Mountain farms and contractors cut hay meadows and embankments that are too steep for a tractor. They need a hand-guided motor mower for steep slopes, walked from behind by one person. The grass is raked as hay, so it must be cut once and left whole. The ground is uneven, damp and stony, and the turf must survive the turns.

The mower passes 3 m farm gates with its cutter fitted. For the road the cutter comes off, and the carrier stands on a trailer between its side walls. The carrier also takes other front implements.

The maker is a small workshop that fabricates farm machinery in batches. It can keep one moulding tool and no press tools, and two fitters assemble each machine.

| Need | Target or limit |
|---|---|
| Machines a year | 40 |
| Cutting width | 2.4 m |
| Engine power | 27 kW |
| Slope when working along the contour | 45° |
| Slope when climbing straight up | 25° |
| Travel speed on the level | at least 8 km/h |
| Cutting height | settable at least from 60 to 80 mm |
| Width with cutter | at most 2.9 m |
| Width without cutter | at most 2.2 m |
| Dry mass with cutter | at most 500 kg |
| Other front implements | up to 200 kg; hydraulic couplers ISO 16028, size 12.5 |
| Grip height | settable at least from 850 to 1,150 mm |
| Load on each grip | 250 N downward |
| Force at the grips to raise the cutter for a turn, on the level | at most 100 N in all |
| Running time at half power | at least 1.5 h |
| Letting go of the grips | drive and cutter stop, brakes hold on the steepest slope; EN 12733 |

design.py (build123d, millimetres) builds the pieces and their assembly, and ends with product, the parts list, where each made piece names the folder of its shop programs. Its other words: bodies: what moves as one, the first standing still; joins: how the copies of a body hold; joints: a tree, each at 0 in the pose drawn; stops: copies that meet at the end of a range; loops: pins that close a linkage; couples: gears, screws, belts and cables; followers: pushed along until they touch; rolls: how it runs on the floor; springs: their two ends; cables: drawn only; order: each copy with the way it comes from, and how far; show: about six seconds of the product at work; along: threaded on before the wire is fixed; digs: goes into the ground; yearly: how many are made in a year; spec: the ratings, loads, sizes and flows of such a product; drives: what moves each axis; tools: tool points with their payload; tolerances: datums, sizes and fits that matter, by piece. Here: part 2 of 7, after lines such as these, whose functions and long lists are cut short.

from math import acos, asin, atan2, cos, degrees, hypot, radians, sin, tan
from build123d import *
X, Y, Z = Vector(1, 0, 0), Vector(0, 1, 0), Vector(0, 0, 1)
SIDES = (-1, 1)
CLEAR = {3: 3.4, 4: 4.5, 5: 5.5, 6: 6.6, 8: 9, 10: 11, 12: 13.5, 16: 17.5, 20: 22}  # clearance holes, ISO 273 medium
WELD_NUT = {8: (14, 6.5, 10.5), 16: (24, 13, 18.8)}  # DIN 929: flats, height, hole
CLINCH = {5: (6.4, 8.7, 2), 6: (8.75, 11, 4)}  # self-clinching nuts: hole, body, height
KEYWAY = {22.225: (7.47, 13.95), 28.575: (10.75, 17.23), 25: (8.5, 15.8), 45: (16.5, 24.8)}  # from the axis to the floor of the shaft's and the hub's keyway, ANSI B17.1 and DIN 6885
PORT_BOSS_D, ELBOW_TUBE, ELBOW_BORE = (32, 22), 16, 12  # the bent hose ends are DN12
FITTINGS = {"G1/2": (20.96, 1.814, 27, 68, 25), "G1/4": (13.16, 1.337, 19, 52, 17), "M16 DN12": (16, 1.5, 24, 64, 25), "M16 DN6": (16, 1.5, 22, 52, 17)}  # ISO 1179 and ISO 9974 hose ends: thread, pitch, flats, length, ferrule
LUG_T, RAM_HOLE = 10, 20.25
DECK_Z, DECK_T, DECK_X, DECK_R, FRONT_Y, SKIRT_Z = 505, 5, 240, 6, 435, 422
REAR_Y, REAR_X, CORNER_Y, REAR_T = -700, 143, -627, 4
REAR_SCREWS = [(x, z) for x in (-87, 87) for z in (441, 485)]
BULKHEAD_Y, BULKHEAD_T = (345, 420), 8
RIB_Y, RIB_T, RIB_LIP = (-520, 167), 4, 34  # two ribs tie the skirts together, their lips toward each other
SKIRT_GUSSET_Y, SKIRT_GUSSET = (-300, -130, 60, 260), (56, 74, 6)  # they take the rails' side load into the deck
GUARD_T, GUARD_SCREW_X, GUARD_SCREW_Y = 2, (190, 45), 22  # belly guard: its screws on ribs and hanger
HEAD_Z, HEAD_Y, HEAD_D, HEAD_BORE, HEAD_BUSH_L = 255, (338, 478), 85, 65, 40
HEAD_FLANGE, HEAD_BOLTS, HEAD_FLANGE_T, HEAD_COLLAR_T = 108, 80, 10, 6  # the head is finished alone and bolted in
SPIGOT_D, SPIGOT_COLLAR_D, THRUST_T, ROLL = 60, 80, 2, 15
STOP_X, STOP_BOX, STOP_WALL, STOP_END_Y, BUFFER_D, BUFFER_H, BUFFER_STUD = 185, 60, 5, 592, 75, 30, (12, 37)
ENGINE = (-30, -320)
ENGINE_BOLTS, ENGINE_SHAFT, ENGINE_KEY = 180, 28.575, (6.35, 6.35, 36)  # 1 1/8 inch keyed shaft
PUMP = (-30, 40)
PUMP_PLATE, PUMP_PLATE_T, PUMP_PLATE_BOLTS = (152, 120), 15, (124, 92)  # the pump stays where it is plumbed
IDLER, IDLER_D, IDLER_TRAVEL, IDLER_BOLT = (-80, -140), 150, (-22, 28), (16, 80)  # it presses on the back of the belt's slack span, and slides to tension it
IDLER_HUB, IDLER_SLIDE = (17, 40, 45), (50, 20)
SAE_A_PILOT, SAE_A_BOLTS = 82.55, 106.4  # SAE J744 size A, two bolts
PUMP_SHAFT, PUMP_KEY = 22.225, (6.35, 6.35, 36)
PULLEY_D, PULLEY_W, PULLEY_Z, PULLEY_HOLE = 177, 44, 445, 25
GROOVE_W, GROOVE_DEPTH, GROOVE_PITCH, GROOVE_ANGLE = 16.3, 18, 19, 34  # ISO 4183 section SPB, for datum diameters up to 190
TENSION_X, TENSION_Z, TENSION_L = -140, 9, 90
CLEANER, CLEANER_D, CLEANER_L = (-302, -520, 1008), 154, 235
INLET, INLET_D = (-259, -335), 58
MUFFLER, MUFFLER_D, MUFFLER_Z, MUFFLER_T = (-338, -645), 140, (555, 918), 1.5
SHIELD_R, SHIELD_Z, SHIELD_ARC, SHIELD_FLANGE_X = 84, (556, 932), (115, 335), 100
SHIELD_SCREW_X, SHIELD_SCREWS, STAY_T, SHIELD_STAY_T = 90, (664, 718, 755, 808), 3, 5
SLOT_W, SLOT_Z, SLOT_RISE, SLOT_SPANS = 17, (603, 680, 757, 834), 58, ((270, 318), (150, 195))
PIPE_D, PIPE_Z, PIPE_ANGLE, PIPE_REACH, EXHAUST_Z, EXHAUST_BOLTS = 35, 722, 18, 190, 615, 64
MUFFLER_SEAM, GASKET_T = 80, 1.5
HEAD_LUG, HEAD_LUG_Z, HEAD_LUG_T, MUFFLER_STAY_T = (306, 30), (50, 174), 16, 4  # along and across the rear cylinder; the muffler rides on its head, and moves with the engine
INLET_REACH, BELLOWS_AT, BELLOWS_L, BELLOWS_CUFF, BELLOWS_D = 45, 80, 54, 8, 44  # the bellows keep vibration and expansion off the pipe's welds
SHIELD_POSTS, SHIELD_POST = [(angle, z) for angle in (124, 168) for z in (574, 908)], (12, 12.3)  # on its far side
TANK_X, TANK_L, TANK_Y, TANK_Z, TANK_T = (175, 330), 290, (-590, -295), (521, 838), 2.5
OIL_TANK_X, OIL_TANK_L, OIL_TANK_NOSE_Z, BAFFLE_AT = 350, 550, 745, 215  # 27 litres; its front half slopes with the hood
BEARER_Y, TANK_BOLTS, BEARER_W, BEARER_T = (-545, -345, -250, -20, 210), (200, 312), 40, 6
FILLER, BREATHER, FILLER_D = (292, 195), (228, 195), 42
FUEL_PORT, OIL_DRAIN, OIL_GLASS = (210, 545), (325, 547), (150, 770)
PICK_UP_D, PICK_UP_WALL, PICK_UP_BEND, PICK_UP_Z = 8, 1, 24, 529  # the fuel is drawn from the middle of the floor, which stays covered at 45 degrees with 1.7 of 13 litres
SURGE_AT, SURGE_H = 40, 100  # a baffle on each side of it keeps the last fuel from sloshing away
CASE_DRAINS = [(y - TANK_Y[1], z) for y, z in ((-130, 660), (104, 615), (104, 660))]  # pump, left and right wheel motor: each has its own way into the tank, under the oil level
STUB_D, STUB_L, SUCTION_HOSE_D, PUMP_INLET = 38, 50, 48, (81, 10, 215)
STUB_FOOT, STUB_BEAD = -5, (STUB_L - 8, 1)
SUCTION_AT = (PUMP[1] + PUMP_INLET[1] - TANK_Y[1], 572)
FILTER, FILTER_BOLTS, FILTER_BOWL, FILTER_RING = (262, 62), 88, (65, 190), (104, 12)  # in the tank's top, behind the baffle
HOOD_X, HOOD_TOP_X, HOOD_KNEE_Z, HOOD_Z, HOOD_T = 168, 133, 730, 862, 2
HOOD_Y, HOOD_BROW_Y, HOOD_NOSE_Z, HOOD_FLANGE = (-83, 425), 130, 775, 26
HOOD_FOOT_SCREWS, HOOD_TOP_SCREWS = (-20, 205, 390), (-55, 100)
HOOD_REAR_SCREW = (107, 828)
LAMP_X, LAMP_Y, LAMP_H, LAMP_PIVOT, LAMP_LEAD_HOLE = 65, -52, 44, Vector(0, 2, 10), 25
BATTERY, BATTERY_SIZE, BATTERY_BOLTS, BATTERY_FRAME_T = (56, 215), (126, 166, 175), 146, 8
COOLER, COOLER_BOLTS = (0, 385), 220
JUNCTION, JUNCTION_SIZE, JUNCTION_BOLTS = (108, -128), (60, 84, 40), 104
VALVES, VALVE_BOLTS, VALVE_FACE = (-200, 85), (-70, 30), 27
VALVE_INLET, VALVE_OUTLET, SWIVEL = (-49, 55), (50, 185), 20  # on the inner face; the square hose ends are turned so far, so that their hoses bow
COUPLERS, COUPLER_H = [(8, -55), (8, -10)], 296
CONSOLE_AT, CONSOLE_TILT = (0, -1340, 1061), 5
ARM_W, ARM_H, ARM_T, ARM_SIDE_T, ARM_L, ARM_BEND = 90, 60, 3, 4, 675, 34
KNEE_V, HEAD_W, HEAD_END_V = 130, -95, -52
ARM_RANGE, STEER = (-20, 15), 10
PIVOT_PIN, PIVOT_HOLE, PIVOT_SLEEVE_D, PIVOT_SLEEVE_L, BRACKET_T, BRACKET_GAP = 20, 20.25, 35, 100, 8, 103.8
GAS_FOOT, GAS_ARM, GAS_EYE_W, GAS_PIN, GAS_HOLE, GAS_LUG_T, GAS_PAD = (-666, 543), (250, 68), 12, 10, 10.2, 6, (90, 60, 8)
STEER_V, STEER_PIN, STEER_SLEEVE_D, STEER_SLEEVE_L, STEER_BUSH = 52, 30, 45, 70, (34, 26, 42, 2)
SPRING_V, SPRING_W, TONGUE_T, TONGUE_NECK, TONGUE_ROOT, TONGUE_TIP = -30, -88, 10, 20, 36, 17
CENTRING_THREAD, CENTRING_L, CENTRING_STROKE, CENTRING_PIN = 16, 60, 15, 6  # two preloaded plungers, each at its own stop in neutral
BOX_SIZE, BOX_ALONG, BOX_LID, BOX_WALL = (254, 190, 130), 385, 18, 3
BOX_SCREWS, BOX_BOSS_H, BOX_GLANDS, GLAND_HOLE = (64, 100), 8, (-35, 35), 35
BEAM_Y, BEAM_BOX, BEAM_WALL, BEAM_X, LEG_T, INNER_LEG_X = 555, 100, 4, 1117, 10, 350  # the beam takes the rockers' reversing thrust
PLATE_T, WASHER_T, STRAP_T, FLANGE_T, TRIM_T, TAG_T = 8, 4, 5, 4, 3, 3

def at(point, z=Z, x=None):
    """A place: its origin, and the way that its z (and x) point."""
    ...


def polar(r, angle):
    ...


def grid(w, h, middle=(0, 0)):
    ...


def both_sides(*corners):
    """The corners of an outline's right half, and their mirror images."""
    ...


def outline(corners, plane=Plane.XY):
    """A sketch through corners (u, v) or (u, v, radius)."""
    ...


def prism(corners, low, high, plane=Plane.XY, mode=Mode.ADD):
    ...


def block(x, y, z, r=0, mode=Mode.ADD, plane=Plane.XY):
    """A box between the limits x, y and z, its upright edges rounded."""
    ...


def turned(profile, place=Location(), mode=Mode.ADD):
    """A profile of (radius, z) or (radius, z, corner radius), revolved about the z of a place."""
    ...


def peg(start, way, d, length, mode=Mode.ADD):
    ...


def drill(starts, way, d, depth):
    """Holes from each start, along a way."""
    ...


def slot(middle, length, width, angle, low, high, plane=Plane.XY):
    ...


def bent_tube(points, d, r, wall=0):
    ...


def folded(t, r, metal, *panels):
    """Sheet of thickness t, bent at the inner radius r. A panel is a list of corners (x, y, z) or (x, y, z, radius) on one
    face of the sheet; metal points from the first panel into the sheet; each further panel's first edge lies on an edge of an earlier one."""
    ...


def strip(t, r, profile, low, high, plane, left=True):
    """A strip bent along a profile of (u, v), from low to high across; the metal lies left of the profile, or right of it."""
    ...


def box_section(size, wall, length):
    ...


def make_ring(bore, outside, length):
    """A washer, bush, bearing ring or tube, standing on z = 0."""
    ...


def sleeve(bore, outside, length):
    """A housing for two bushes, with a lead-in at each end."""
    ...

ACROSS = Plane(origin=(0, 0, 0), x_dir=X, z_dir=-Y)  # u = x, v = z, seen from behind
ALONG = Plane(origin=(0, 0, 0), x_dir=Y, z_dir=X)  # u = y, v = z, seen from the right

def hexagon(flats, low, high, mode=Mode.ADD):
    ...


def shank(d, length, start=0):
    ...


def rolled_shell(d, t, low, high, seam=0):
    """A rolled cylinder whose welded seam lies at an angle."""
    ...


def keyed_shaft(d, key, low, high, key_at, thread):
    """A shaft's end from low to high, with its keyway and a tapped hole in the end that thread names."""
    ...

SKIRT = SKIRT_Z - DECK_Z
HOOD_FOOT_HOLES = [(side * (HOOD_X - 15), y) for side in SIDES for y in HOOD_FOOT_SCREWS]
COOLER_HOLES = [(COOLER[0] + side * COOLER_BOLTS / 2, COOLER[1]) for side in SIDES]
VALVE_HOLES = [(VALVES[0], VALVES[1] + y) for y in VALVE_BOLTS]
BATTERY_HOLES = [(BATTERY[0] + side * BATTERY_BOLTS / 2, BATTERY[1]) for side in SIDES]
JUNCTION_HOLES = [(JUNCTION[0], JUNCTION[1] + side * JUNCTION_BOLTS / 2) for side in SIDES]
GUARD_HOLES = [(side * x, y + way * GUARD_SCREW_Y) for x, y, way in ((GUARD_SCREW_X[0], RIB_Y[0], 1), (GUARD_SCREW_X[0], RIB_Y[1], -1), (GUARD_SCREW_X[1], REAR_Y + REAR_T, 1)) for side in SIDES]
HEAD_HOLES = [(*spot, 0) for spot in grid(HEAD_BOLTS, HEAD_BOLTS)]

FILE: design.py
def make_head_tube():
    return sleeve(HEAD_BORE, HEAD_D, HEAD_Y[1] - HEAD_Y[0])


def head_plate(bore, t):
    with BuildPart() as part:
        block((-HEAD_FLANGE / 2, HEAD_FLANGE / 2), (-HEAD_FLANGE / 2, HEAD_FLANGE / 2), (0, t), 14)
        drill([(0, 0, 0)], Z, bore, t)
        drill(HEAD_HOLES, Z, CLEAR[10], t)
    return part.part


def make_head_flange():
    return head_plate(HEAD_D + 0.2, HEAD_FLANGE_T)


HEAD_COLLAR_BORE = HEAD_D + 0.05


def make_head_collar():
    """It is slid onto the tube, and then bolted where it lies."""
    return head_plate(HEAD_COLLAR_BORE, HEAD_COLLAR_T)


def make_skirt_gusset():
    """Its origin is the inner corner of deck and skirt; x points inward and y up."""
    w, h, t = SKIRT_GUSSET
    with BuildPart() as part:
        prism([(8, 0), (w, 0), (w, -10), (10, -h), (0, -h), (0, -8)], -t / 2, t / 2)
    return part.part


STOP_Z = round(HEAD_Z + BEAM_BOX / 2 / cos(radians(ROLL)) + (STOP_X + BUFFER_D / 2) * tan(radians(ROLL)) + BUFFER_H)
STOP_L = STOP_END_Y - BULKHEAD_Y[0] + 5
BUFFER_HOLE = (0, STOP_BOX / 2, STOP_L - STOP_END_Y + BEAM_Y)


def make_stop_arm():
    with BuildPart() as part:
        box_section(STOP_BOX, STOP_WALL, STOP_L)
        drill([BUFFER_HOLE], -Y, CLEAR[BUFFER_STUD[0]], STOP_WALL)
    return part.part


def guard_lip(half):
    return [(-half, 0, SKIRT), (half, 0, SKIRT), (half, RIB_LIP, SKIRT, 5), (-half, RIB_LIP, SKIRT, 5)]


def make_deck_rib():
    """y = 0 is the face away from its lip."""
    x = DECK_X - DECK_T - 0.1
    with BuildPart() as part:
        folded(RIB_T, RIB_T, Y, both_sides((x - 8, 0, -DECK_T), (x, 0, -DECK_T - 8), (x, 0, SKIRT)), guard_lip(215))
        drill([(side * GUARD_SCREW_X[0], GUARD_SCREW_Y, SKIRT) for side in SIDES], Z, WELD_NUT[8][2], RIB_T)
    return part.part


def make_guard_hanger():
    with BuildPart() as part:
        folded(RIB_T, RIB_T, Y, both_sides((105, 0, -DECK_T - 2, 5), (105, 0, SKIRT)), guard_lip(68))
        drill([(x, 0, z - DECK_Z) for x, z in REAR_SCREWS], Y, WELD_NUT[8][2], RIB_T)
        drill([(side * GUARD_SCREW_X[1], GUARD_SCREW_Y, SKIRT) for side in SIDES], Z, WELD_NUT[8][2], RIB_T)
    return part.part


def make_belly_guard():
    """Flat, so that it slides out backward over the axle."""
    x = DECK_X - DECK_T - 2
    with BuildPart() as part:
        prism(both_sides((REAR_X - 6, REAR_Y + REAR_T), (x, CORNER_Y + 6, 10), (x, RIB_Y[1], 5)), 0, GUARD_T)
        drill([(*spot, 0) for spot in GUARD_HOLES], Z, CLEAR[8], GUARD_T)
        for spot in grid(300, 440, (0, -360)):
            slot(spot, 80, 8, 90, 0, GUARD_T)  # drains
    return part.part


# ---------------------------------------------------------------- engine: its origin is the crankshaft on the mounting face
def on_engine(x, y, z):
    return x - ENGINE[0], y - ENGINE[1], z - DECK_Z


EXHAUST_PORT = Vector(*MUFFLER, EXHAUST_Z - GASKET_T) + Vector(*polar(PIPE_REACH, PIPE_ANGLE))
EXHAUST_TAPS = [on_engine(*(EXHAUST_PORT + X * side * EXHAUST_BOLTS / 2)) for side in SIDES]
REAR_BANK = Rot(0, 0, 225)
LUG_HOLES = [(HEAD_LUG[0], side * HEAD_LUG[1]) for side in SIDES]
LUG_TAPS = [REAR_BANK * at((*spot, z), way) for z, way in zip(HEAD_LUG_Z, (-Z, Z)) for spot in LUG_HOLES]
SHAFT_SHOULDER = PULLEY_Z + PULLEY_W - DECK_Z
SHROUD_Z, SHROUD_TOP = 195, 305
CASE_R, SOLENOID, ENGINE_UNIT, START_RELAY = 150, (146, -85), (32, 148), (-8, 150)  # the last two by their angle and height on the crankcase


def on_crankcase(angle, z, out=2):
    return at((*polar(CASE_R + out, angle), z), (*polar(1, angle), 0), Z)


def make_engine_block():
    with BuildPart() as part:
        turned([(0, 0), (145, 0), (CASE_R, 14), (CASE_R, 30), (158, 33), (158, 38), (CASE_R, 40), (CASE_R, 186), (135, SHROUD_Z), (0, SHROUD_Z)])
        for angle in (135, 225):
            bank = Plane(at((0, 0, 112), (*polar(1, angle), 0), Z))
            block((-52, 52), (-50, 50), (100, 290), 20, plane=bank)
            for k in range(9):
                block((-70, 70), (-66, 66), (158 + 13 * k, 163 + 13 * k), 14, plane=bank)  # cooling fins
            block((-62, 62), (-56, 56), (274, 296), 16, plane=bank)
            block((-54, 54), (-46, 46), (296, 318), 24, plane=bank)  # rocker cover
        for z in (HEAD_LUG_Z[0], HEAD_LUG_Z[1] - HEAD_LUG_T):
            block((280, HEAD_LUG[0] + 11), (-HEAD_LUG[1] - 11, HEAD_LUG[1] + 11), (z, z + HEAD_LUG_T), 10, plane=Plane(REAR_BANK))  # lugs of the head
        for tap in map(Plane, LUG_TAPS):
            drill([tap.origin], -tap.z_dir, 8, HEAD_LUG_T)
        block((-368, -120), (-45, 45), (126, SHROUD_Z - 1), 12)  # inlet manifold in the vee
        block((-365, -290), (-42, 32), (SHROUD_Z - 5, 272), 12)  # throttle body, with the governor's motor
        prism([(-345, 262), (-385, 262), (-416, 290, 3), (-396, 303, 3), (-345, 271)], 39, 42, ACROSS)  # its bracket
        for angle, z in (ENGINE_UNIT, START_RELAY):
            block((-14, 14), (-14, 14), (-4, 2), 3, plane=Plane(on_crankcase(angle, z, 0)))
        peg((100, -120, 62), Z, 76, SHROUD_Z - 64)  # starter
        peg((*SOLENOID, 100), Z, 48, 80)
        peg((60, 120, 70), (0.3, 1, 0), 76, 75)  # oil filter
        port = on_engine(*EXHAUST_PORT)
        peg((port[0], port[1] - 20, port[2] - 42), Y, 46, 205)  # exhaust manifold
        block((port[0] - 44, port[0] + 44), (port[1] - 24, port[1] + 24), (port[2] - 30, port[2]), 14)
        block((port[0] - 48, port[0] + 48), (port[1] - 60, port[1] + 26), (port[2], port[2] + 75), 14, Mode.SUBTRACT)
        drill([port], -Z, PIPE_D - 3, 45)
        drill(EXHAUST_TAPS, -Z, 8, 20)
        drill([(0, 0, 0)], Z, 40.2, 150)
        drill([(*spot, 0) for spot in grid(ENGINE_BOLTS, ENGINE_BOLTS)], Z, 10, 28)
    return part.part


def make_engine_unit():
    with BuildPart() as part:
        block((-32, 32), (-42, 42), (0, 20), 6)
    return part.part


def make_start_relay():
    with BuildPart() as part:
        block((-24, 24), (-16, 16), (0, 28), 3)
    return part.part


def make_crankshaft():
    with BuildPart() as part:
        peg((0, 0, SHAFT_SHOULDER), Z, 40, 149.9 - SHAFT_SHOULDER)
        keyed_shaft(ENGINE_SHAFT, ENGINE_KEY, SHAFT_SHOULDER - PULLEY_W + 1, SHAFT_SHOULDER, SHAFT_SHOULDER - 40, (10, SHAFT_SHOULDER - PULLEY_W + 1))
    return part.part


def make_engine_shroud():
    def plan(inset, z):
        half = [(190 - inset, 80 - inset / 2, 60), (85 - inset / 2, 190 - inset, 60), (-60, 190 - inset, 30), (-180, 208 - inset, 20), (-285 + inset, 120 - inset / 2, 30)]
        return outline(half + [(x, -y, r) for x, y, r in reversed(half)], Plane.XY.offset(z))

    with BuildPart() as part:
        loft([plan(0, SHROUD_Z), plan(2, 252), plan(55, 292), plan(75, SHROUD_TOP)], ruled=True)
        x, y, z = on_engine(*CLEANER)
        prism([(x - 52, 280), (x + 62, 280), (x + 54, z - 56), (x - 58, z - 56)], 42, 122, ACROSS)  # saddle of the air cleaner
        drill([(x, y, z)], Y, CLEANER_D - 18, CLEANER_L)
        drill([(-122, -128, 280), (-122, 128, 280)], Z, 14, 30)
        for side in SIDES:
            slot((-142, side * 62), 86, 2, 90 - side * 19, SHROUD_TOP - 1.5, SHROUD_TOP)  # seams of the service covers
        slot((-124, -45), 62, 2, 114, SHROUD_TOP - 1.5, SHROUD_TOP)
    return part.part


def make_fan_screen():
    with BuildPart() as part:
        turned([(104, SHROUD_TOP), (114, SHROUD_TOP), (114, 322, 5), (100, 326), (92, 352, 12), (0, 362), (0, 358), (88, 348, 10), (96, 322), (104, 320)])
        add([Rot(0, 0, 360 / 28 * k) * Solid.make_box(58, 7, 40, Plane((46, -3.5, 330))) for k in range(28)], mode=Mode.SUBTRACT)
    return part.part


def make_screen_ring():
    with BuildPart() as part:
        turned([(100, 326), (104, 326), (103, 331, 1), (98.5, 331)])
    return part.part


def make_oil_cap():
    with BuildPart() as part:
        block((-22, 22), (-16, 16), (0, 58), 9)
        fillet(part.edges().group_by(Axis.Z)[-1], 6)
        block((-22, 22), (-16, 16), (42, 43.5), mode=Mode.SUBTRACT)  # seam under its grip
        block((-21, 21), (-15, 15), (42, 43.5), 8)
    return part.part


def make_air_cleaner():
    """Along z from the face of its lid; y points down."""
    r, inlet = CLEANER_D / 2, (INLET[0] - CLEANER[0], 0, INLET[1] - CLEANER[1])
    with BuildPart() as part:
        turned([(0, 2), (46, 2), (48, 0), (r - 8, 0, 4), (r - 6, 12), (r, 14), (r, 62), (r + 2, 62), (r + 2, 70), (r - 9, 72), (r - 9, CLEANER_L, 12), (28, CLEANER_L), (28, CLEANER_L + 12), (0, CLEANER_L + 12)])
        add([Rot(0, 0, 15 * k) * Solid.make_box(8, 8, 12, Plane((r - 11, -4, 0))) for k in range(24)], mode=Mode.SUBTRACT)  # grip notches of the lid
        peg(inlet, -Y, INLET_D - 6, 90)
        turned([(0, 60), (20, 60), (20, 80), (28, 84, 3), (28, 98, 3), (16, 104), (6, 122), (0, 122)], at((0, 0, 28), Y))  # dust valve
    return part.part


def make_cleaner_latch():
    with BuildPart() as part:
        block((0, 5), (-9, 9), (0, 44), 1)
        block((5, 12), (-13, 13), (4, 9))
        block((5, 9), (-5, 5), (24, 40))
    return part.part


def make_rain_cap():
    with BuildPart() as part:
        turned([(INLET_D / 2 - 3, 0), (INLET_D / 2, 0), (INLET_D / 2, 48), (63, 48), (63, 34), (67, 34), (65, 53), (55, 54), (32, 75, 50), (0, 77), (0, 64), (INLET_D / 2 - 3, 60)])
    return part.part


def make_intake_hose():
    x, y, z = on_engine(*CLEANER)
    start = (x, y + CLEANER_L + 12, z)
    with BuildPart() as part:
        bent_tube([start, (x, start[1] + 50, z), (-418, 82, 388), (-328, -5, 325), (-328, -5, 272)], 62, 36, 4)
    return part.part


# ---------------------------------------------------------------- belt drive and pumps
GROOVE_Z = [PULLEY_W / 2 + side * GROOVE_PITCH / 2 for side in SIDES]
PULLEY_HOLES = [(*polar(49, 45 * k + 22.5), 0) for k in range(8)]  # they lighten it


def groove(z, depth):
    floor = GROOVE_W / 2 - depth * tan(radians(GROOVE_ANGLE / 2))
    return [(PULLEY_D / 2, z - GROOVE_W / 2), (PULLEY_D / 2 - depth, z - floor), (PULLEY_D / 2 - depth, z + floor), (PULLEY_D / 2, z + GROOVE_W / 2)]


def pulley(shaft, key):
    bore = shaft / 2
    with BuildPart() as part:
        turned([(bore, 0), (PULLEY_D / 2, 0), *(corner for z in GROOVE_Z for corner in groove(z, GROOVE_DEPTH)), (PULLEY_D / 2, PULLEY_W), (bore + 0.5, PULLEY_W), (bore, PULLEY_W - 0.5)])
        block((0, KEYWAY[shaft][1]), (-key[0] / 2, key[0] / 2), (0, PULLEY_W), mode=Mode.SUBTRACT)
        drill(PULLEY_HOLES, Z, PULLEY_HOLE, PULLEY_W)
    return part.part


def make_engine_pulley():
    return pulley(ENGINE_SHAFT, ENGINE_KEY)


def make_pump_pulley():
    return pulley(PUMP_SHAFT, PUMP_KEY)


def make_belt():
    """Its origin is the engine's axis. The half up to the idler's middle is mirrored."""
    r, idler = PULLEY_D / 2, Vector(IDLER) - Vector(ENGINE)
    ribs, apart = [groove(z, 12) for z in GROOVE_Z], r + 4 + IDLER_D / 2
    section = [*ribs[0][:3], (r + 1, GROOVE_Z[0] + GROOVE_W / 2 + 0.3), (r + 1, GROOVE_Z[1] - GROOVE_W / 2 - 0.3), *ribs[1][1:], (r + 4, ribs[1][3][1]), (r + 4, ribs[0][0][1])]
    leaves, free = degrees(atan2(idler.Y, idler.X) + acos(apart / idler.length)), (idler.length ** 2 - apart ** 2) ** 0.5
    slack = Plane(Rot(0, 0, leaves) * Location(ACROSS))
    with BuildPart() as part:
        prism(section, -idler.Y, 0, ACROSS)
        revolve(outline(section, ACROSS), Axis((0, 0, 0), -Z), 360 - leaves)
        prism(section, 0, free, slack)
        revolve(outline(section, slack.offset(free)), Axis(idler, Z), 180 - leaves)
        mirror(about=ACROSS.offset(-idler.Y))
    return part.part


def make_idler_wheel():
    r, hub = IDLER_D / 2, IDLER_HUB[1] / 2
    with BuildPart() as part:
        turned([(hub + 0.05, 4), (hub + 4, 4), (hub + 4, PULLEY_W / 2 - 2), (r - 3, PULLEY_W / 2 - 2), (r - 3, 0), (r, 0), (r, PULLEY_W), (r - 3, PULLEY_W), (r - 3, PULLEY_W / 2 + 2), (hub + 4, PULLEY_W / 2 + 2),
                (hub + 4, PULLEY_W - 4), (hub + 0.05, PULLEY_W - 4)])
    return part.part


def make_idler_spacer():
    return make_ring(CLEAR[IDLER_BOLT[0]], IDLER_SLIDE[0], LUG_T)


def make_idler_slide():
    """The idler's bolt clamps it on the deck; with the bolt eased, the tension screw pushes it."""
    w, t = IDLER_SLIDE
    with BuildPart() as part:
        block((-w / 2, w / 2), (-w / 2, w / 2), (0, t), 5)
        drill([(0, 0, 0)], Z, IDLER_BOLT[0], t)
    return part.part


def make_pump_plate():
    (w, l), t = PUMP_PLATE, PUMP_PLATE_T
    with BuildPart() as part:
        block((-w / 2, w / 2), (-l / 2, l / 2), (0, t), 12)
        drill([(0, 0, 0)], Z, SAE_A_PILOT + 0.3, t)
        drill([(side * SAE_A_BOLTS / 2, 0, 0) for side in SIDES], Z, 10, t)
        drill([(*spot, 0) for spot in grid(*PUMP_PLATE_BOLTS)], Z, CLEAR[8], t)
    return part.part


def make_tension_lug():
    with BuildPart() as part:
        prism(both_sides((18, 0), (14, 18, 6)), 0, LUG_T)
        drill([(0, TENSION_Z, 0)], Z, 8, LUG_T)
    return part.part


PUMP_SHOULDER = SHAFT_SHOULDER - PUMP_PLATE_T
PUMP_PORTS = [at((x, 62, z + up), Y, -Z) for z in (45, 145) for x, up in ((-24, 26), (-4, 70))] + [at((-22, -62, 140), -Y, X)]  # A and B of the left and of the right travel section; the case drain
WORK_PORT = at((-40, 0, 295), -X, (0, *polar(1, 270 - SWIVEL)))  # the gear pump's outlet
VALVE_PORTS = [at((VALVE_FACE, *spot), X, (0, *polar(1, angle))) for spot, angle in ((VALVE_INLET, 90 + SWIVEL), (VALVE_OUTLET, SWIVEL))]


def make_pump():
    with BuildPart() as part:
        prism([(68, -14, 12), (68, 14, 12), (0, 56, 40), (-68, 14, 12), (-68, -14, 12), (0, -56, 40)], 0, 14)
        peg((0, 0, -6), Z, SAE_A_PILOT, 6)
        block((-38, 38), (-45, 45), (14, 45), 12)
        for z in (45, 145):
            block((-40, 40), (-58, 58), (z, z + 96), 10)  # a swashplate section
            block((-30, 30), (-84, -58), (z + 20, z + 70), 4)
            for side in SIDES:
                peg((side * 30, -72, z + 45), side * X, 32, 48)  # its two proportional coils
        block((-36, 36), (-50, 50), (141, 145), 10)
        peg((0, 0, 241), Z, 84, 22)  # charge pump
        block((-40, 40), (-48, 48), (263, 328), 22)  # implement gear pump
        x, y, z = PUMP_INLET
        bent_tube([(38, y, 295), (x, y, 295), (x, y, z)], STUB_D, 30)  # inlet elbow
        peg((x, y, z + STUB_L - STUB_BEAD[0] - 2), Z, STUB_D + 2 * STUB_BEAD[1], 2)
        drill([PUMP_INLET], Z, STUB_D - 6, 45)
        for port in map(Plane, [*PUMP_PORTS, WORK_PORT]):
            peg(port.origin, -port.z_dir, PORT_BOSS_D[0], 20)
            drill([port.origin], -port.z_dir, FITTINGS["G1/2"][0], 16)
        drill([(0, 0, -6)], Z, 32.2, 100)
        drill([(side * SAE_A_BOLTS / 2, 0, 0) for side in SIDES], Z, CLEAR[10], 14)
    return part.part


def make_pump_shaft():
    with BuildPart() as part:
        peg((0, 0, PUMP_SHOULDER), Z, 32, 93.9 - PUMP_SHOULDER)
        keyed_shaft(PUMP_SHAFT, PUMP_KEY, PUMP_SHOULDER - PULLEY_W + 1, PUMP_SHOULDER, PUMP_SHOULDER - 40, (10, PUMP_SHOULDER - PULLEY_W + 1))
    return part.part


def under(spots, middle):
    return [(x - middle[0], y - middle[1], 0) for x, y in spots]


def make_valve_block():
    with BuildPart() as part:
        block((-VALVE_FACE, VALVE_FACE), (-90, 70), (0, 215), 3)
        for y in (-45, 0, 45):
            for z in (95, 165):
                peg((-VALVE_FACE, y, z), -X, 36, 52)  # coils: shift out and in, brakes, knives, two spare ways
        for spot in COUPLERS:
            turned([(0, 215), (12, 215), (12, 226), (17, 226), (17, 262), (12, 266), (9, 268), (9, 271), (12.5, 271), (12.5, COUPLER_H, 1.5), (0, COUPLER_H)], Pos(*spot, 0))  # ISO 16028 couplers, size 12.5, and their hoses' ferrules
        drill([port.position for port in VALVE_PORTS], -X, FITTINGS["G1/2"][0], 16)
        drill(under(VALVE_HOLES, VALVES), Z, 8, 20)
    return part.part


def make_oil_cooler():
    with BuildPart() as part:
        block((-135, 135), (-25, 25), (0, 255), 4)
        add([Solid.make_box(220, 6, 6, Plane((-110, 19, 22 + 12 * k))) for k in range(18)], mode=Mode.SUBTRACT)
        turned([(0, 25), (112, 25), (112, 55), (104, 55), (104, 35), (42, 35), (42, 78), (0, 78)], at((0, 0, 130), -Y))  # fan
        drill(under(COOLER_HOLES, COOLER), Z, 8, 20)
    return part.part


FILTER_HOLES, FILTER_PORT = [(*polar(FILTER_BOLTS / 2, angle), 0) for angle in (45, 225)], (-46, 0, 19)


def make_filter_ring():
    with BuildPart() as part:
        add(make_ring(FILTER_BOWL[0] + 1, *FILTER_RING))
        drill(FILTER_HOLES, Z, 6, FILTER_RING[1])
    return part.part


def make_oil_filter():
    """z = 0 is its flange; its bowl ends below the oil level."""
    r, deep = FILTER_BOWL[0] / 2, FILTER_BOWL[1]
    with BuildPart() as part:
        turned([(0, -deep), (r, -deep, 8), (r, 0), (FILTER_RING[0] / 2, 0), (FILTER_RING[0] / 2, 6), (r + 2, 6), (r + 2, 36, 5), (0, 36)])
        peg(FILTER_PORT, X, 32, 20)
        drill([FILTER_PORT], X, 19, -FILTER_PORT[0])
        drill([(0, 0, -deep)], Z, 28, deep + 29)
        drill(FILTER_HOLES, Z, CLEAR[6], 6)
    return part.part


BATTERY_POSTS, POST_H, FUSE_H = [(38, side * 62, BATTERY_SIZE[2]) for side in SIDES], 8, 16  # plus, then minus


def make_battery():
    w, l, h = BATTERY_SIZE
    with BuildPart() as part:
        block((-w / 2, w / 2), (-l / 2, l / 2), (0, h), 6)
        for post in BATTERY_POSTS:
            peg(post, Z, 16, POST_H)
        drill([(x, y, z + POST_H) for x, y, z in BATTERY_POSTS], -Z, 6, 12)
    return part.part


def make_main_fuse():
    with BuildPart() as part:
        peg((0, 0, 0), Z, 12, FUSE_H)
        block((-34, 12), (-12, 12), (7, FUSE_H), 5)
        drill([(0, 0, 0)], Z, CLEAR[6], FUSE_H)
    return part.part


def make_battery_frame():
    (w, l, _), t = BATTERY_SIZE, BATTERY_FRAME_T
    with BuildPart() as part:
        block((-BATTERY_BOLTS / 2 - 9, BATTERY_BOLTS / 2 + 9), (-l / 2 - 10, l / 2 + 10), (0, t), 8)
        block((-w / 2 - 1, w / 2 + 1), (-l / 2 - 1, l / 2 + 1), (0, t), 5, Mode.SUBTRACT)
        drill(under(BATTERY_HOLES, BATTERY), Z, 6, t)
    return part.part


def make_junction_box():
    w, l, h = JUNCTION_SIZE
    with BuildPart() as part:
        block((-w / 2, w / 2), (-l / 2, l / 2), (0, h), 6)
        block((-12, 12), (-JUNCTION_BOLTS / 2 - 8, JUNCTION_BOLTS / 2 + 8), (0, 4), 6)
        drill(under(JUNCTION_HOLES, JUNCTION), Z, CLEAR[5], 4)
    return part.part


def make_battery_strap():
    with BuildPart() as part:
        block((-BATTERY_BOLTS / 2 - 10, BATTERY_BOLTS / 2 + 10), (-15, 15), (0, STRAP_T), 6)
        drill([(side * BATTERY_BOLTS / 2, 0, 0) for side in SIDES], Z, CLEAR[6], STRAP_T)
    return part.part


# ---------------------------------------------------------------- exhaust: its origin is the muffler's axis at floor height
SHIELD_BEND = 360 - SHIELD_ARC[1]
SHIELD_Y = round(-SHIELD_R * sin(radians(SHIELD_BEND)) + 8, 1)  # the flange's rear face
ON_POSTS = [at((*polar(MUFFLER_D / 2, angle), z), (*polar(1, angle), 0), Z) for angle, z in SHIELD_POSTS]
STAY_Z = DECK_Z + HEAD_LUG_Z[1]


def wrapped(flat, radius, angle):
    """A cut-out of the flat blank, square to the sheet, as it lies at an angle in a shell rolled to a radius."""
    ends = [Wire([Edge.make_spline([(r, r * tan(p.X / radius), p.Y) for p in edge.positions([k / 12 for k in range(13)])], parameters=list(range(13))) for edge in flat.order_edges()]) for r in (0.65 * radius, 1.15 * radius)]
    return Rot(0, 0, angle) * Solid.make_loft(ends, ruled=True)


def make_muffler_shell():
    r, inner = PIPE_D / 2 + 0.1, MUFFLER_D / 2 - MUFFLER_T
    hole = Wire([Edge.make_ellipse(inner * asin(r / inner), r, Plane((0, PIPE_Z, 0)), 90 * k, 90 * k + 90) for k in range(4)])
    with BuildPart() as part:
        rolled_shell(MUFFLER_D, MUFFLER_T, *MUFFLER_Z, seam=MUFFLER_SEAM)
        add(wrapped(hole, inner, PIPE_ANGLE), mode=Mode.SUBTRACT)
    return part.part


def muffler_disc(holes, d):
    with BuildPart() as part:
        peg((0, 0, 0), Z, MUFFLER_D - 2 * MUFFLER_T - 0.2, MUFFLER_T)
        if holes:
            drill([(*spot, 0) for spot in holes], Z, d, MUFFLER_T)
    return part.part


TAIL = (-22, 0)


def make_muffler_top():
    return muffler_disc([], 0)


def make_muffler_baffle():
    return muffler_disc([polar(48, 30 * k) for k in range(12)], 14)


def make_muffler_bottom():
    return muffler_disc([TAIL], PIPE_D + 0.2)


TAIL_Z = (530, 640)


def make_tail_pipe():
    return make_ring(PIPE_D - 2 * MUFFLER_T, PIPE_D, TAIL_Z[1] - TAIL_Z[0])


PIPE_BEND = 52
ALONG_PIPE = at((0, 0, PIPE_Z), (*polar(1, PIPE_ANGLE), 0), Z)
INLET_L = BELLOWS_AT + BELLOWS_CUFF - INLET_REACH


def make_inlet_pipe():
    return make_ring(PIPE_D - 2 * MUFFLER_T, PIPE_D, INLET_L)


def make_bellows():
    """Six convolutions between two cuffs, which are welded over the pipes."""
    r, wall, pitch = PIPE_D / 2 + 0.05, 0.6, (BELLOWS_L - 2 * BELLOWS_CUFF - 2) / 6
    outside, inside = [], []
    for k in range(6):
        z = BELLOWS_CUFF + 1 + pitch * (k + 0.5)
        outside += [(r + wall, z - 2), (BELLOWS_D / 2, z - 2, 1.8), (BELLOWS_D / 2, z + 2, 1.8), (r + wall, z + 2)]
        inside += [(r, z - 2 + wall), (BELLOWS_D / 2 - wall, z - 2 + wall, 1.2), (BELLOWS_D / 2 - wall, z + 2 - wall, 1.2), (r, z + 2 - wall)]
    with BuildPart() as part:
        turned([(r, 0), (r + wall, 0), *outside, (r + wall, BELLOWS_L), (r, BELLOWS_L), *reversed(inside)])
    return part.part


def exhaust_path():
    return [(*polar(BELLOWS_AT + BELLOWS_L - BELLOWS_CUFF, PIPE_ANGLE), PIPE_Z), (*polar(PIPE_REACH, PIPE_ANGLE), PIPE_Z), (*polar(PIPE_REACH, PIPE_ANGLE), EXHAUST_Z + 2)]


def make_exhaust_pipe():
    with BuildPart() as part:
        bent_tube(exhaust_path(), PIPE_D, PIPE_BEND, MUFFLER_T)
    return part.part


def exhaust_joint(bore, t):
    with BuildPart() as part:
        block((-44, 44), (-24, 24), (0, t), 14)
        drill([(0, 0, 0)], Z, bore, t)
        drill([(side * EXHAUST_BOLTS / 2, 0, 0) for side in SIDES], Z, CLEAR[8], t)
    return part.part


def make_exhaust_flange():
    return exhaust_joint(PIPE_D + 0.2, FLANGE_T)


def make_exhaust_gasket():
    return exhaust_joint(PIPE_D, GASKET_T)

def muffler_bracket(reach, half, saddle):
    """Flat, x along the rear cylinder from the engine's axis. It reaches from the head's lug to so far before the muffler's axis."""
    axis, near, side = (Vector(MUFFLER) - Vector(ENGINE)).rotate(Axis.Z, -225), HEAD_LUG[0] - 12, HEAD_LUG[1] + 12
    with BuildPart() as part:
        prism([(near, -side, 10), (axis.X - reach, axis.Y - half, 6), (axis.X - reach, axis.Y + half, 6), (near, side, 10)], 0, MUFFLER_STAY_T)
        drill([(*spot, 0) for spot in LUG_HOLES], Z, CLEAR[8], MUFFLER_STAY_T)
        if saddle:
            drill([axis], Z, MUFFLER_D + 0.1, MUFFLER_STAY_T)
    return part.part


def make_muffler_foot():
    return muffler_bracket(12, 62, False)


def make_muffler_stay():
    """It is welded round the shell where the baffle backs it."""
    return muffler_bracket(40, 68, True)


def make_shield_post():
    d, length = SHIELD_POST
    with BuildPart() as part:
        turned([(2.5, 0), (d / 2, 0), (d / 2, length - 0.5), (d / 2 - 0.5, length), (2.5, length)])
    return part.part


def make_lifting_eye():
    """The muffler alone is lifted by it."""
    with BuildPart() as part:
        prism([(-52, 0), (0, 0), (0, 5), (-56, 28, 12), (-74, 24, 10), (-74, 4, 6)], 0, STAY_T)
        drill([(-60, 15, 0)], Z, 13, STAY_T)
    return part.part


def make_shield_stay():
    y, t = SHIELD_Y + MUFFLER_T, SHIELD_STAY_T
    x = (MUFFLER_D ** 2 / 4 - (y + t) ** 2) ** 0.5 + 0.1
    with BuildPart() as part:
        block((x, SHIELD_FLANGE_X), (SHIELD_SCREWS[0] - 16, SHIELD_SCREWS[-1] + 16), (-y - t, -y), plane=ACROSS)
        drill([(SHIELD_SCREW_X, y, z) for z in SHIELD_SCREWS], Y, 5, t)
    return part.part


def wrapped_slot(span, z):
    with BuildSketch() as flat:
        SlotCenterPoint((0, z + SLOT_RISE / 2), (SHIELD_R * radians(span[1] - span[0]) / 2, z + SLOT_RISE), SLOT_W)
    return wrapped(flat.wire(), SHIELD_R, sum(span) / 2)


def make_shield():
    edge = Vector(*polar(SHIELD_R, SHIELD_ARC[1]))
    onward = Vector(*polar(1, SHIELD_ARC[1] + 90))
    corner = edge + onward * ((SHIELD_Y - edge.Y) / onward.Y)
    start = Plane(origin=(0, 0, 0), x_dir=(*polar(1, SHIELD_ARC[0]), 0), z_dir=(*polar(1, SHIELD_ARC[0] - 90), 0))
    with BuildPart() as part:
        revolve(outline([(r, z) for r, z in zip((SHIELD_R - MUFFLER_T, SHIELD_R, SHIELD_R, SHIELD_R - MUFFLER_T), (SHIELD_Z[0], *SHIELD_Z, SHIELD_Z[1]))], start), Axis.Z, SHIELD_ARC[1] - SHIELD_ARC[0])
        strip(MUFFLER_T, 2, [(edge.X, edge.Y), (corner.X, corner.Y), (SHIELD_FLANGE_X, SHIELD_Y)], *SHIELD_Z, Plane.XY)
        add([wrapped_slot(span, z) for span in SLOT_SPANS for z in SLOT_Z], mode=Mode.SUBTRACT)
        drill([(SHIELD_SCREW_X, SHIELD_Y, z) for z in SHIELD_SCREWS], Y, CLEAR[5], MUFFLER_T)
        for post in map(Plane, ON_POSTS):
            drill([post.origin], post.z_dir, CLEAR[6], SHIELD_R)
    return part.part


# ---------------------------------------------------------------- tanks: y = 0 is a tank's rear end
def make_tank_cover():
    with BuildPart() as part:
        strip(TANK_T, 8, [(TANK_X[1], TANK_Z[0] + TANK_T), (TANK_X[1], TANK_Z[1]), (TANK_X[0] + TANK_T, TANK_Z[1])], -TANK_L, 0, ACROSS)
        drill([(*FILLER, TANK_Z[1])], -Z, FILLER_D - 1.8, TANK_T)
        drill([(*BREATHER, TANK_Z[1])], -Z, 20.2, TANK_T)
    return part.part


def make_tank_floor():
    with BuildPart() as part:
        strip(TANK_T, 8, [(TANK_X[0], TANK_Z[1] - TANK_T), (TANK_X[0], TANK_Z[0]), (TANK_X[1] - TANK_T, TANK_Z[0])], -TANK_L, 0, ACROSS)
    return part.part


def tank_end(ports):
    (x0, x1), (z0, z1), t = TANK_X, TANK_Z, TANK_T + 0.05
    with BuildPart() as part:
        prism([(x0 + t, z0 + t, 8), (x1 - t, z0 + t), (x1 - t, z1 - t, 8), (x0 + t, z1 - t)], 0, TANK_T)
        for port, d in ports:
            drill([(*port, 0)], Z, d + 0.2, TANK_T)
    return part.part


def make_tank_end():
    return tank_end([])


def make_fuel_tank_end():
    return tank_end([(FUEL_PORT, 20)])


OIL_X = (TANK_X[0] + TANK_T, OIL_TANK_X - TANK_T)
OIL_SLOPE = (TANK_Z[1] - OIL_TANK_NOSE_Z) / (OIL_TANK_L - TANK_L)


def make_oil_tank_floor():
    top, nose = TANK_Z[1] - TANK_T, OIL_TANK_NOSE_Z - TANK_T * hypot(1, OIL_SLOPE)
    with BuildPart() as part:
        strip(TANK_T, 8, [(0, top), (0, TANK_Z[0]), (OIL_TANK_L, TANK_Z[0]), (OIL_TANK_L, nose)], *OIL_X, ALONG)
        drill([(OIL_DRAIN[0], OIL_TANK_L, OIL_DRAIN[1])], -Y, 20.2, TANK_T)
    return part.part


def make_oil_tank_cover():
    with BuildPart() as part:
        strip(TANK_T, 8, [(0, TANK_Z[1]), (TANK_L, TANK_Z[1]), (OIL_TANK_L, OIL_TANK_NOSE_Z)], *OIL_X, ALONG, left=False)
        for spot, d in ((FILLER, FILLER_D - 1.8), (BREATHER, 20.2), (FILTER, FILTER_BOWL[0] + 1)):
            drill([(*spot, TANK_Z[1])], -Z, d, TANK_T)
    return part.part


def oil_tank_wall(*ports):
    """x is the tank's y, and y its z."""
    with BuildPart() as part:
        prism([(0, TANK_Z[0], 8 + TANK_T), (OIL_TANK_L, TANK_Z[0], 8 + TANK_T), (OIL_TANK_L, OIL_TANK_NOSE_Z), (TANK_L, TANK_Z[1], 8 + TANK_T), (0, TANK_Z[1])], 0, TANK_T)
        for port, d in ports:
            drill([(*port, 0)], Z, d + 0.2, TANK_T)
    return part.part


def make_suction_wall():
    return oil_tank_wall((SUCTION_AT, STUB_D - 2), *((port, 20) for port in CASE_DRAINS))


def make_oil_tank_side():
    return oil_tank_wall((OIL_GLASS, 20))


def make_oil_baffle():
    """The returning oil passes it low on the outer side, and the air above it."""
    (x0, x1), low = OIL_X, TANK_Z[0] + TANK_T
    with BuildPart() as part:
        prism([(x0, low), (x1 - 70, low), (x1 - 70, low + 90, 20), (x1, low + 90), (x1, TANK_Z[1] - 40), (x0, TANK_Z[1] - 40)], 0, TANK_T)
    return part.part


TANK_FOOT_T = TANK_Z[0] - DECK_Z - BEARER_T


def make_tank_foot():
    with BuildPart() as part:
        block((TANK_X[0] + 11, TANK_X[1] - 4), (-15, 15), (0, TANK_FOOT_T), 5)
        drill([(x, 0, 0) for x in TANK_BOLTS], Z, 8, TANK_FOOT_T)
    return part.part


def make_tank_bearer():
    with BuildPart() as part:
        block((TANK_X[0] - 2, TANK_X[1]), (-BEARER_W / 2, BEARER_W / 2), (0, BEARER_T), 5)
        drill([(x, 0, 0) for x in TANK_BOLTS], Z, CLEAR[8], BEARER_T)
    return part.part


NECK = (-5, 4, 8, 26)  # foot, flange, relief and top


def make_filler_neck():
    r, (foot, flange, relief, top) = FILLER_D / 2, NECK
    with BuildPart() as part:
        turned([(r - 5, foot), (r - 1, foot), (r - 1, 0), (r + 3, 0), (r + 3, flange), (r - 1.5, flange), (r - 1.5, relief), (r, relief), (r, top - 1.5), (r - 1.5, top), (r - 5, top)])
    return part.part


def make_filler_cap():
    with BuildPart() as part:
        turned([(FILLER_D / 2, 12), (28, 12), (28, 31, 3), (0, 31), (0, 26), (FILLER_D / 2, 26)])
        add([Solid.make_cylinder(3, 20, Plane((*polar(29.5, 30 * k), 12))) for k in range(12)], mode=Mode.SUBTRACT)
    return part.part


TANK_BOSS = (-5, 14, 28)  # foot, top and diameter


def make_tank_boss():
    foot, top, d = TANK_BOSS
    with BuildPart() as part:
        turned([(8, foot), (10, foot), (10, 0), (d / 2, 0), (d / 2, top - 1), (d / 2 - 1, top), (8, top)])
    return part.part


FUEL_BOSS = (-16, -8, -2)  # foot, floor of the tube's socket and floor of the thread


def make_fuel_boss():
    (_, top, d), (foot, socket, floor), tube = TANK_BOSS, FUEL_BOSS, PICK_UP_D / 2
    with BuildPart() as part:
        turned([(tube + 0.05, foot), (9, foot), (10, foot + 1), (10, 0), (d / 2, 0), (d / 2, top - 1), (d / 2 - 1, top), (8, top), (8, floor), (tube - PICK_UP_WALL, floor), (tube - PICK_UP_WALL, socket), (tube + 0.05, socket)])
    return part.part


def pick_up_path():
    return [(FUEL_PORT[0], -FUEL_BOSS[1], FUEL_PORT[1]), (FUEL_PORT[0], 50, FUEL_PORT[1]), (sum(TANK_X) / 2, TANK_L / 2, PICK_UP_Z)]


def make_fuel_pick_up():
    with BuildPart() as part:
        bent_tube(pick_up_path(), PICK_UP_D, PICK_UP_BEND, PICK_UP_WALL)
    return part.part


def make_surge_baffle():
    """The fuel creeps past its lower corners, and the rear one straddles the pick-up."""
    (x0, x1), low, (_, a, b) = (TANK_X[0] + TANK_T, TANK_X[1] - TANK_T), TANK_Z[0] + TANK_T, pick_up_path()
    x = round(a[0] + (b[0] - a[0]) * (b[1] - SURGE_AT - a[1]) / (b[1] - a[1]))
    with BuildPart() as part:
        prism([(x0, low + 10), (x0 + 10, low), (x - 6, low), (x - 6, low + 19, 5), (x + 6, low + 19, 5), (x + 6, low), (x1 - 10, low), (x1, low + 10), (x1, low + SURGE_H), (x0, low + SURGE_H)], -TANK_T / 2, TANK_T / 2)
    return part.part


def make_fuel_fitting():
    with BuildPart() as part:
        peg((0, 0, -11), Z, 16, 11)
        hexagon(22, 0, 8)
        turned([(0, 8), (3, 8), (3, 20), (3.6, 20), (2.8, 26), (0, 26)])
        drill([(0, 0, -11)], Z, 4.5, 37)
    return part.part


def make_suction_stub():
    """The hose's clip sits behind the bead."""
    r, (bead, proud) = STUB_D / 2, STUB_BEAD
    with BuildPart() as part:
        turned([(r - 3, STUB_FOOT), (r - 1, STUB_FOOT), (r - 1, 0), (r + proud, 0), (r + proud, 6), (r, 6), (r, bead), (r + proud, bead), (r + proud, bead + 2), (r - 1, STUB_L), (r - 3, STUB_L)])
    return part.part


SUCTION_GRIP = 37


def make_suction_hose():
    """Its origin is its end on the tank's stub."""
    x = PUMP[0] + PUMP_INLET[0] - TANK_X[0] + STUB_L - SUCTION_GRIP
    with BuildPart() as part:
        bent_tube([(0, 0, 0), (x, 0, 0), (x, 0, DECK_Z + PUMP_PLATE_T + PUMP_INLET[2] + SUCTION_GRIP - SUCTION_AT[1])], SUCTION_HOSE_D, 65, (SUCTION_HOSE_D - STUB_D) / 2)
    return part.part


def make_drain_plug():
    with BuildPart() as part:
        peg((0, 0, -12), Z, 16, 12)
        peg((0, 0, 0), Z, 21, 3)
        hexagon(8, -4.5, 3, Mode.SUBTRACT)
    return part.part


def make_sight_glass():
    with BuildPart() as part:
        peg((0, 0, -8), Z, 16, 8)
        hexagon(22, 0, 7)
        drill([(0, 0, 7)], -Z, 12, 2)
    return part.part


def make_breather():
    with BuildPart() as part:
        peg((0, 0, -11), Z, 16, 11)
        hexagon(19, 0, 7)
        turned([(0, 7), (12, 7), (12, 25, 3), (0, 25)])
    return part.part


# ---------------------------------------------------------------- pump hood and lamps
HOOD_FLARE = (HOOD_X - HOOD_TOP_X) / (HOOD_Z - HOOD_KNEE_Z)
HOOD_TOP_HOLES = [(side * (HOOD_TOP_X - 15), y) for side in SIDES for y in HOOD_TOP_SCREWS]
HOOD_REAR_HOLES = [(side * HOOD_REAR_SCREW[0], HOOD_Y[0], HOOD_REAR_SCREW[1]) for side in SIDES]
HOOD_WINDOW = (95, 625, 170, 170)  # middle and size; hoses to the valves on the left, to the oil tank on the right


def hood_side(side):
    (y0, y1), x, top = HOOD_Y, side * HOOD_X, side * HOOD_TOP_X
    flared = lambda z: side * (HOOD_TOP_X + HOOD_FLARE * (HOOD_Z - z))
    nose, tab, level = flared(HOOD_NOSE_Z - 2), side * (HOOD_REAR_SCREW[0] - 11), HOOD_REAR_SCREW[1]
    with BuildPart() as part:
        folded(HOOD_T, 2 * HOOD_T, -side * X, [(x, y0 + 35, DECK_Z), (x, y1, DECK_Z), (x, y1, HOOD_KNEE_Z), (x, y0, HOOD_KNEE_Z), (x, y0, HOOD_KNEE_Z - 20), (x, y0 + 35, HOOD_KNEE_Z - 45)],
               [(x, y0 + 35, DECK_Z), (x, y1, DECK_Z), (x - side * HOOD_FLANGE, y1, DECK_Z, 4), (x - side * HOOD_FLANGE, y0 + 35, DECK_Z, 4)],
               [(x, y0, HOOD_KNEE_Z), (x, y1, HOOD_KNEE_Z), (nose, y1, HOOD_NOSE_Z - 2), (top, HOOD_BROW_Y - 6, HOOD_Z), (top, y0, HOOD_Z)],
               [(top, y0 + 6, HOOD_Z), (top, HOOD_BROW_Y - 12, HOOD_Z), (top - side * HOOD_FLANGE, HOOD_BROW_Y - 12, HOOD_Z, 4), (top - side * HOOD_FLANGE, y0 + 6, HOOD_Z, 4)],
               [(flared(level - 12), y0, level - 12), (flared(level + 22), y0, level + 22), (tab, y0, level + 12, 4), (tab, y0, level - 20, 4)])
        drill([hole for hole in HOOD_REAR_HOLES if hole[0] * side > 0], Y, CLINCH[6][0], HOOD_T)
        y, z, w, h = HOOD_WINDOW
        block((y - w / 2, y + w / 2), (z - h / 2, z + h / 2), (x - HOOD_T, x + HOOD_T), 15, Mode.SUBTRACT, ALONG)
        drill([(*spot, DECK_Z) for spot in HOOD_FOOT_HOLES if spot[0] * side > 0], Z, CLINCH[6][0], HOOD_T)
        drill([(*spot, HOOD_Z) for spot in HOOD_TOP_HOLES if spot[0] * side > 0], -Z, CLINCH[6][0], HOOD_T)
    return part.part


def make_left_hood_side():
    return hood_side(-1)


def make_right_hood_side():
    return hood_side(1)


def make_hood_top():
    rear, z, x = HOOD_Y[0] - HOOD_T, HOOD_Z + HOOD_T, HOOD_TOP_X + 17
    nose = Plane(at((0, HOOD_BROW_Y, z), (0, HOOD_Z - HOOD_NOSE_Z, HOOD_Y[1] - HOOD_BROW_Y)))
    with BuildPart() as part:
        folded(HOOD_T, HOOD_T, -Z, both_sides((x, rear, z), (x, HOOD_BROW_Y, z)),
               [(6 - HOOD_TOP_X, rear, z), (HOOD_TOP_X - 6, rear, z), (HOOD_TOP_X + 18, rear, HOOD_NOSE_Z - 10, 8), (-HOOD_TOP_X - 18, rear, HOOD_NOSE_Z - 10, 8)],
               [(-x, HOOD_BROW_Y, z), (x, HOOD_BROW_Y, z), nose.from_local_coords((x, 12, 0)), (HOOD_X - 4, HOOD_Y[1], HOOD_NOSE_Z + HOOD_T, 12), (4 - HOOD_X, HOOD_Y[1], HOOD_NOSE_Z + HOOD_T, 12), nose.from_local_coords((-x, 12, 0))])
        drill([(*spot, z) for spot in HOOD_TOP_HOLES], -Z, CLEAR[6], HOOD_T)
        drill(HOOD_REAR_HOLES, -Y, CLEAR[6], HOOD_T)
        drill([(side * LAMP_X, LAMP_Y, z) for side in SIDES], -Z, CLEAR[8], HOOD_T)
        drill([(0, LAMP_Y, z)], -Z, LAMP_LEAD_HOLE, HOOD_T)
        for k in range(5):
            slot((0, 50 + 28 * k), 190, 10, 0, -HOOD_T, 0, nose)  # vents
    return part.part


def make_corner_cap():
    with BuildPart() as part:
        loft([outline([(x, y, 6) for x, y in ((-w, -l), (w, -l), (w, l), (-w, l))], Plane.XY.offset(z)) for w, l, z in ((26, 28, 0), (26, 28, 5), (15, 20, 24))], ruled=True)
        drill([(0, 0, 0)], Z, 8.8, 24)
        drill([(0, 0, 6)], Z, 14, 20)
    return part.part


def make_lamp():
    """It stands on z = 0 and shines toward +y."""
    front = Plane(origin=(0, 0, LAMP_H), x_dir=X, z_dir=-Y)
    ovals = []
    for depth, share in ((-28, 1), (-8, 0.98), (12, 0.86), (26, 0.62), (32, 0.3)):
        with BuildSketch(front.offset(depth)) as oval:
            Ellipse(41 * share, 28 * share)
        ovals.append(oval.sketch.wire())
    with BuildPart() as part:
        add(Solid.make_loft(ovals))
        add([Solid.make_box(4, 26, 34, Plane((x - 2, -36, LAMP_H - 17))) for x in (-15, -5, 5, 15)], mode=Mode.SUBTRACT)  # cooling fins
        block((-12, 12), (-6, 14), (2, LAMP_H - 18), 4)
        block((-22, 22), (-11, 15), (0, 3), 3)
        for side in SIDES:
            block(sorted((side * 19, side * 22)), (-8, 12), (3, 17))
        drill([LAMP_PIVOT - X * 22], X, 6, 44)
        for side in SIDES:
            drill([(side * 31, -1, LAMP_H - 6)], -Y, 7, 30)  # screws of the lens
            peg((side * 31, -1, LAMP_H - 6), -Y, 5, 3)
        shank(8, 16)
    return part.part


def make_lamp_pivot():
    """Along z, with its head and its nut."""
    with BuildPart() as part:
        peg((0, 0, -27), Z, 5.9, 54)
        for side in SIDES:
            hexagon(10, *sorted((side * 22, side * 26)))
    return part.part


def make_lamp_lens():
    with BuildPart() as part:
        with BuildSketch():
            Ellipse(37, 24)
        extrude(amount=3)
    return part.part


# ---------------------------------------------------------------- handle arm, in the console's frame: u across, v forward, w up
CONSOLE = Location(CONSOLE_AT, (CONSOLE_TILT, 0, 0))
ARM_WAY, ARM_DOWN = Vector(0, *polar(1, 180 - ARM_BEND)), Vector(0, *polar(1, 270 - ARM_BEND))
KNEE = ARM_H / 2 * tan(radians(ARM_BEND / 2))
ARM_IN = ARM_W / 2 - ARM_SIDE_T


def on_arm(along, down=0, x=0):
    """A point so far up the arm from its pivot, and so far under its middle line."""
    return Vector(x, KNEE_V, HEAD_W) + ARM_WAY * (along - ARM_L) + ARM_DOWN * down


def seen_along(point):
    return point.Y, point.Z


def placed(frame, point):
    return (frame * Location(Vector(point))).position


ARM_PIVOT = placed(CONSOLE, on_arm(0))
BOX = at(on_arm(BOX_ALONG, ARM_H / 2), ARM_DOWN, X)
STEER_SENSOR_SCREWS = [(side * 24, SPRING_V) for side in SIDES]


def make_arm_side():
    with BuildPart() as part:
        prism([(*seen_along(on_arm(-32, -ARM_H / 2)), 28), (KNEE_V + KNEE, HEAD_W + ARM_H / 2, 6), (HEAD_END_V, HEAD_W + ARM_H / 2, 8), (HEAD_END_V, HEAD_W - ARM_H / 2, 2 * ARM_T),
               (KNEE_V - KNEE, HEAD_W - ARM_H / 2, 3), (*seen_along(on_arm(-32, ARM_H / 2)), 28)], 0, ARM_SIDE_T)
        drill([(*seen_along(on_arm(0)), 0)], Z, PIVOT_SLEEVE_D + 0.2, ARM_SIDE_T)
        drill([(SPRING_V, SPRING_W, 0)], Z, WELD_NUT[CENTRING_THREAD][2], ARM_SIDE_T)
    return part.part


def make_arm_top():
    w = HEAD_W + ARM_H / 2
    with BuildPart() as part:
        strip(ARM_T, ARM_T, [seen_along(on_arm(26, -ARM_H / 2)), (KNEE_V + KNEE, w), (STEER_V - 30, w)], -ARM_IN, ARM_IN, ALONG)
        drill([(0, STEER_V, w)], -Z, STEER_SLEEVE_D + 0.2, ARM_T)
    return part.part


def make_arm_bottom():
    w = HEAD_W - ARM_H / 2
    with BuildPart() as part:
        strip(ARM_T, ARM_T, [seen_along(on_arm(110, ARM_H / 2)), (KNEE_V - KNEE, w), (HEAD_END_V, w), (HEAD_END_V, w + ARM_H - 8)], -ARM_IN, ARM_IN, ALONG, left=False)
        drill([(0, STEER_V, w)], Z, STEER_SLEEVE_D + 0.2, ARM_T)
        drill([(*spot, w) for spot in STEER_SENSOR_SCREWS], Z, 3, ARM_T)
        drill([placed(BOX, (*spot, 0)) for spot in grid(*BOX_SCREWS)], -ARM_DOWN, CLINCH[6][0], ARM_T)
        drill([placed(BOX, (0, y, 0)) for y in BOX_GLANDS], -ARM_DOWN, GLAND_HOLE, ARM_T)
    return part.part


def make_pivot_sleeve():
    return sleeve(PIVOT_PIN + 3, PIVOT_SLEEVE_D, PIVOT_SLEEVE_L)


def make_steering_sleeve():
    return sleeve(STEER_BUSH[0], STEER_SLEEVE_D, STEER_SLEEVE_L)


def make_arm_bracket():
    """Its origin is the arm's pivot; its foot reaches from the rear wall to the rear rib."""
    foot, rear, front = DECK_Z - ARM_PIVOT.Z, REAR_Y + REAR_T - ARM_PIVOT.Y, RIB_Y[0] + RIB_T - ARM_PIVOT.Y
    with BuildPart() as part:
        prism([(rear, foot), (front, foot), (front, foot + 10), (24, 28, 24), (-28, 28, 24), (rear, foot + 50, 20)], 0, BRACKET_T)
        drill([(0, 0, 0)], Z, PIVOT_HOLE, BRACKET_T)
        drill([(GAS_FOOT[0] - ARM_PIVOT.Y, GAS_FOOT[1] - ARM_PIVOT.Z, 0)], Z, 26, BRACKET_T)  # for the gas spring's pin and its spanner
    return part.part


def make_gas_spring_pad():
    w, l, t = GAS_PAD
    with BuildPart() as part:
        block((-w / 2, w / 2), (-l / 2, l / 2), (0, t), 6)
    return part.part


def make_gas_spring_lug():
    foot = DECK_Z + GAS_PAD[2] - GAS_FOOT[1]
    with BuildPart() as part:
        prism(both_sides((22, foot), (13, 14, 11)), 0, GAS_LUG_T)
        drill([(0, 0, 0)], Z, GAS_HOLE, GAS_LUG_T)
    return part.part


GAS_LOW, GAS_HIGH = Vector(0, *GAS_FOOT), placed(CONSOLE, on_arm(*GAS_ARM))
GAS_L = (GAS_HIGH - GAS_LOW).length
GAS_TRAVEL = [(ARM_PIVOT + (GAS_HIGH - ARM_PIVOT).rotate(Axis.X, angle) - GAS_LOW).length - GAS_L for angle in reversed(ARM_RANGE)]
GAS_PISTON = GAS_L - 40 + GAS_TRAVEL[0]


def gas_eye(z, way):
    peg((-GAS_EYE_W / 2, 0, z), X, 22, GAS_EYE_W)
    block((-GAS_EYE_W / 2, GAS_EYE_W / 2), (-8, 8), sorted((z, z + way * 28)))
    drill([(-GAS_EYE_W / 2, 0, z)], X, GAS_PIN + 0.1, GAS_EYE_W)


def make_gas_rod():
    with BuildPart() as part:
        turned([(0, 26), (5, 26), (5, GAS_PISTON - 12), (11.95, GAS_PISTON - 12), (11.95, GAS_PISTON), (0, GAS_PISTON)])
        block((-10, 22), (-10, 10), (27, 52), 3)  # release head
        gas_eye(0, 1)
    return part.part


def make_gas_tube():
    low = GAS_PISTON - 12 - GAS_TRAVEL[1]
    with BuildPart() as part:
        turned([(5.05, low - 20), (14, low - 20, 2), (14, GAS_L - 26, 3), (0, GAS_L - 26), (0, GAS_L - 40), (12, GAS_L - 40), (12, low), (5.05, low)])
        gas_eye(GAS_L, -1)
    return part.part
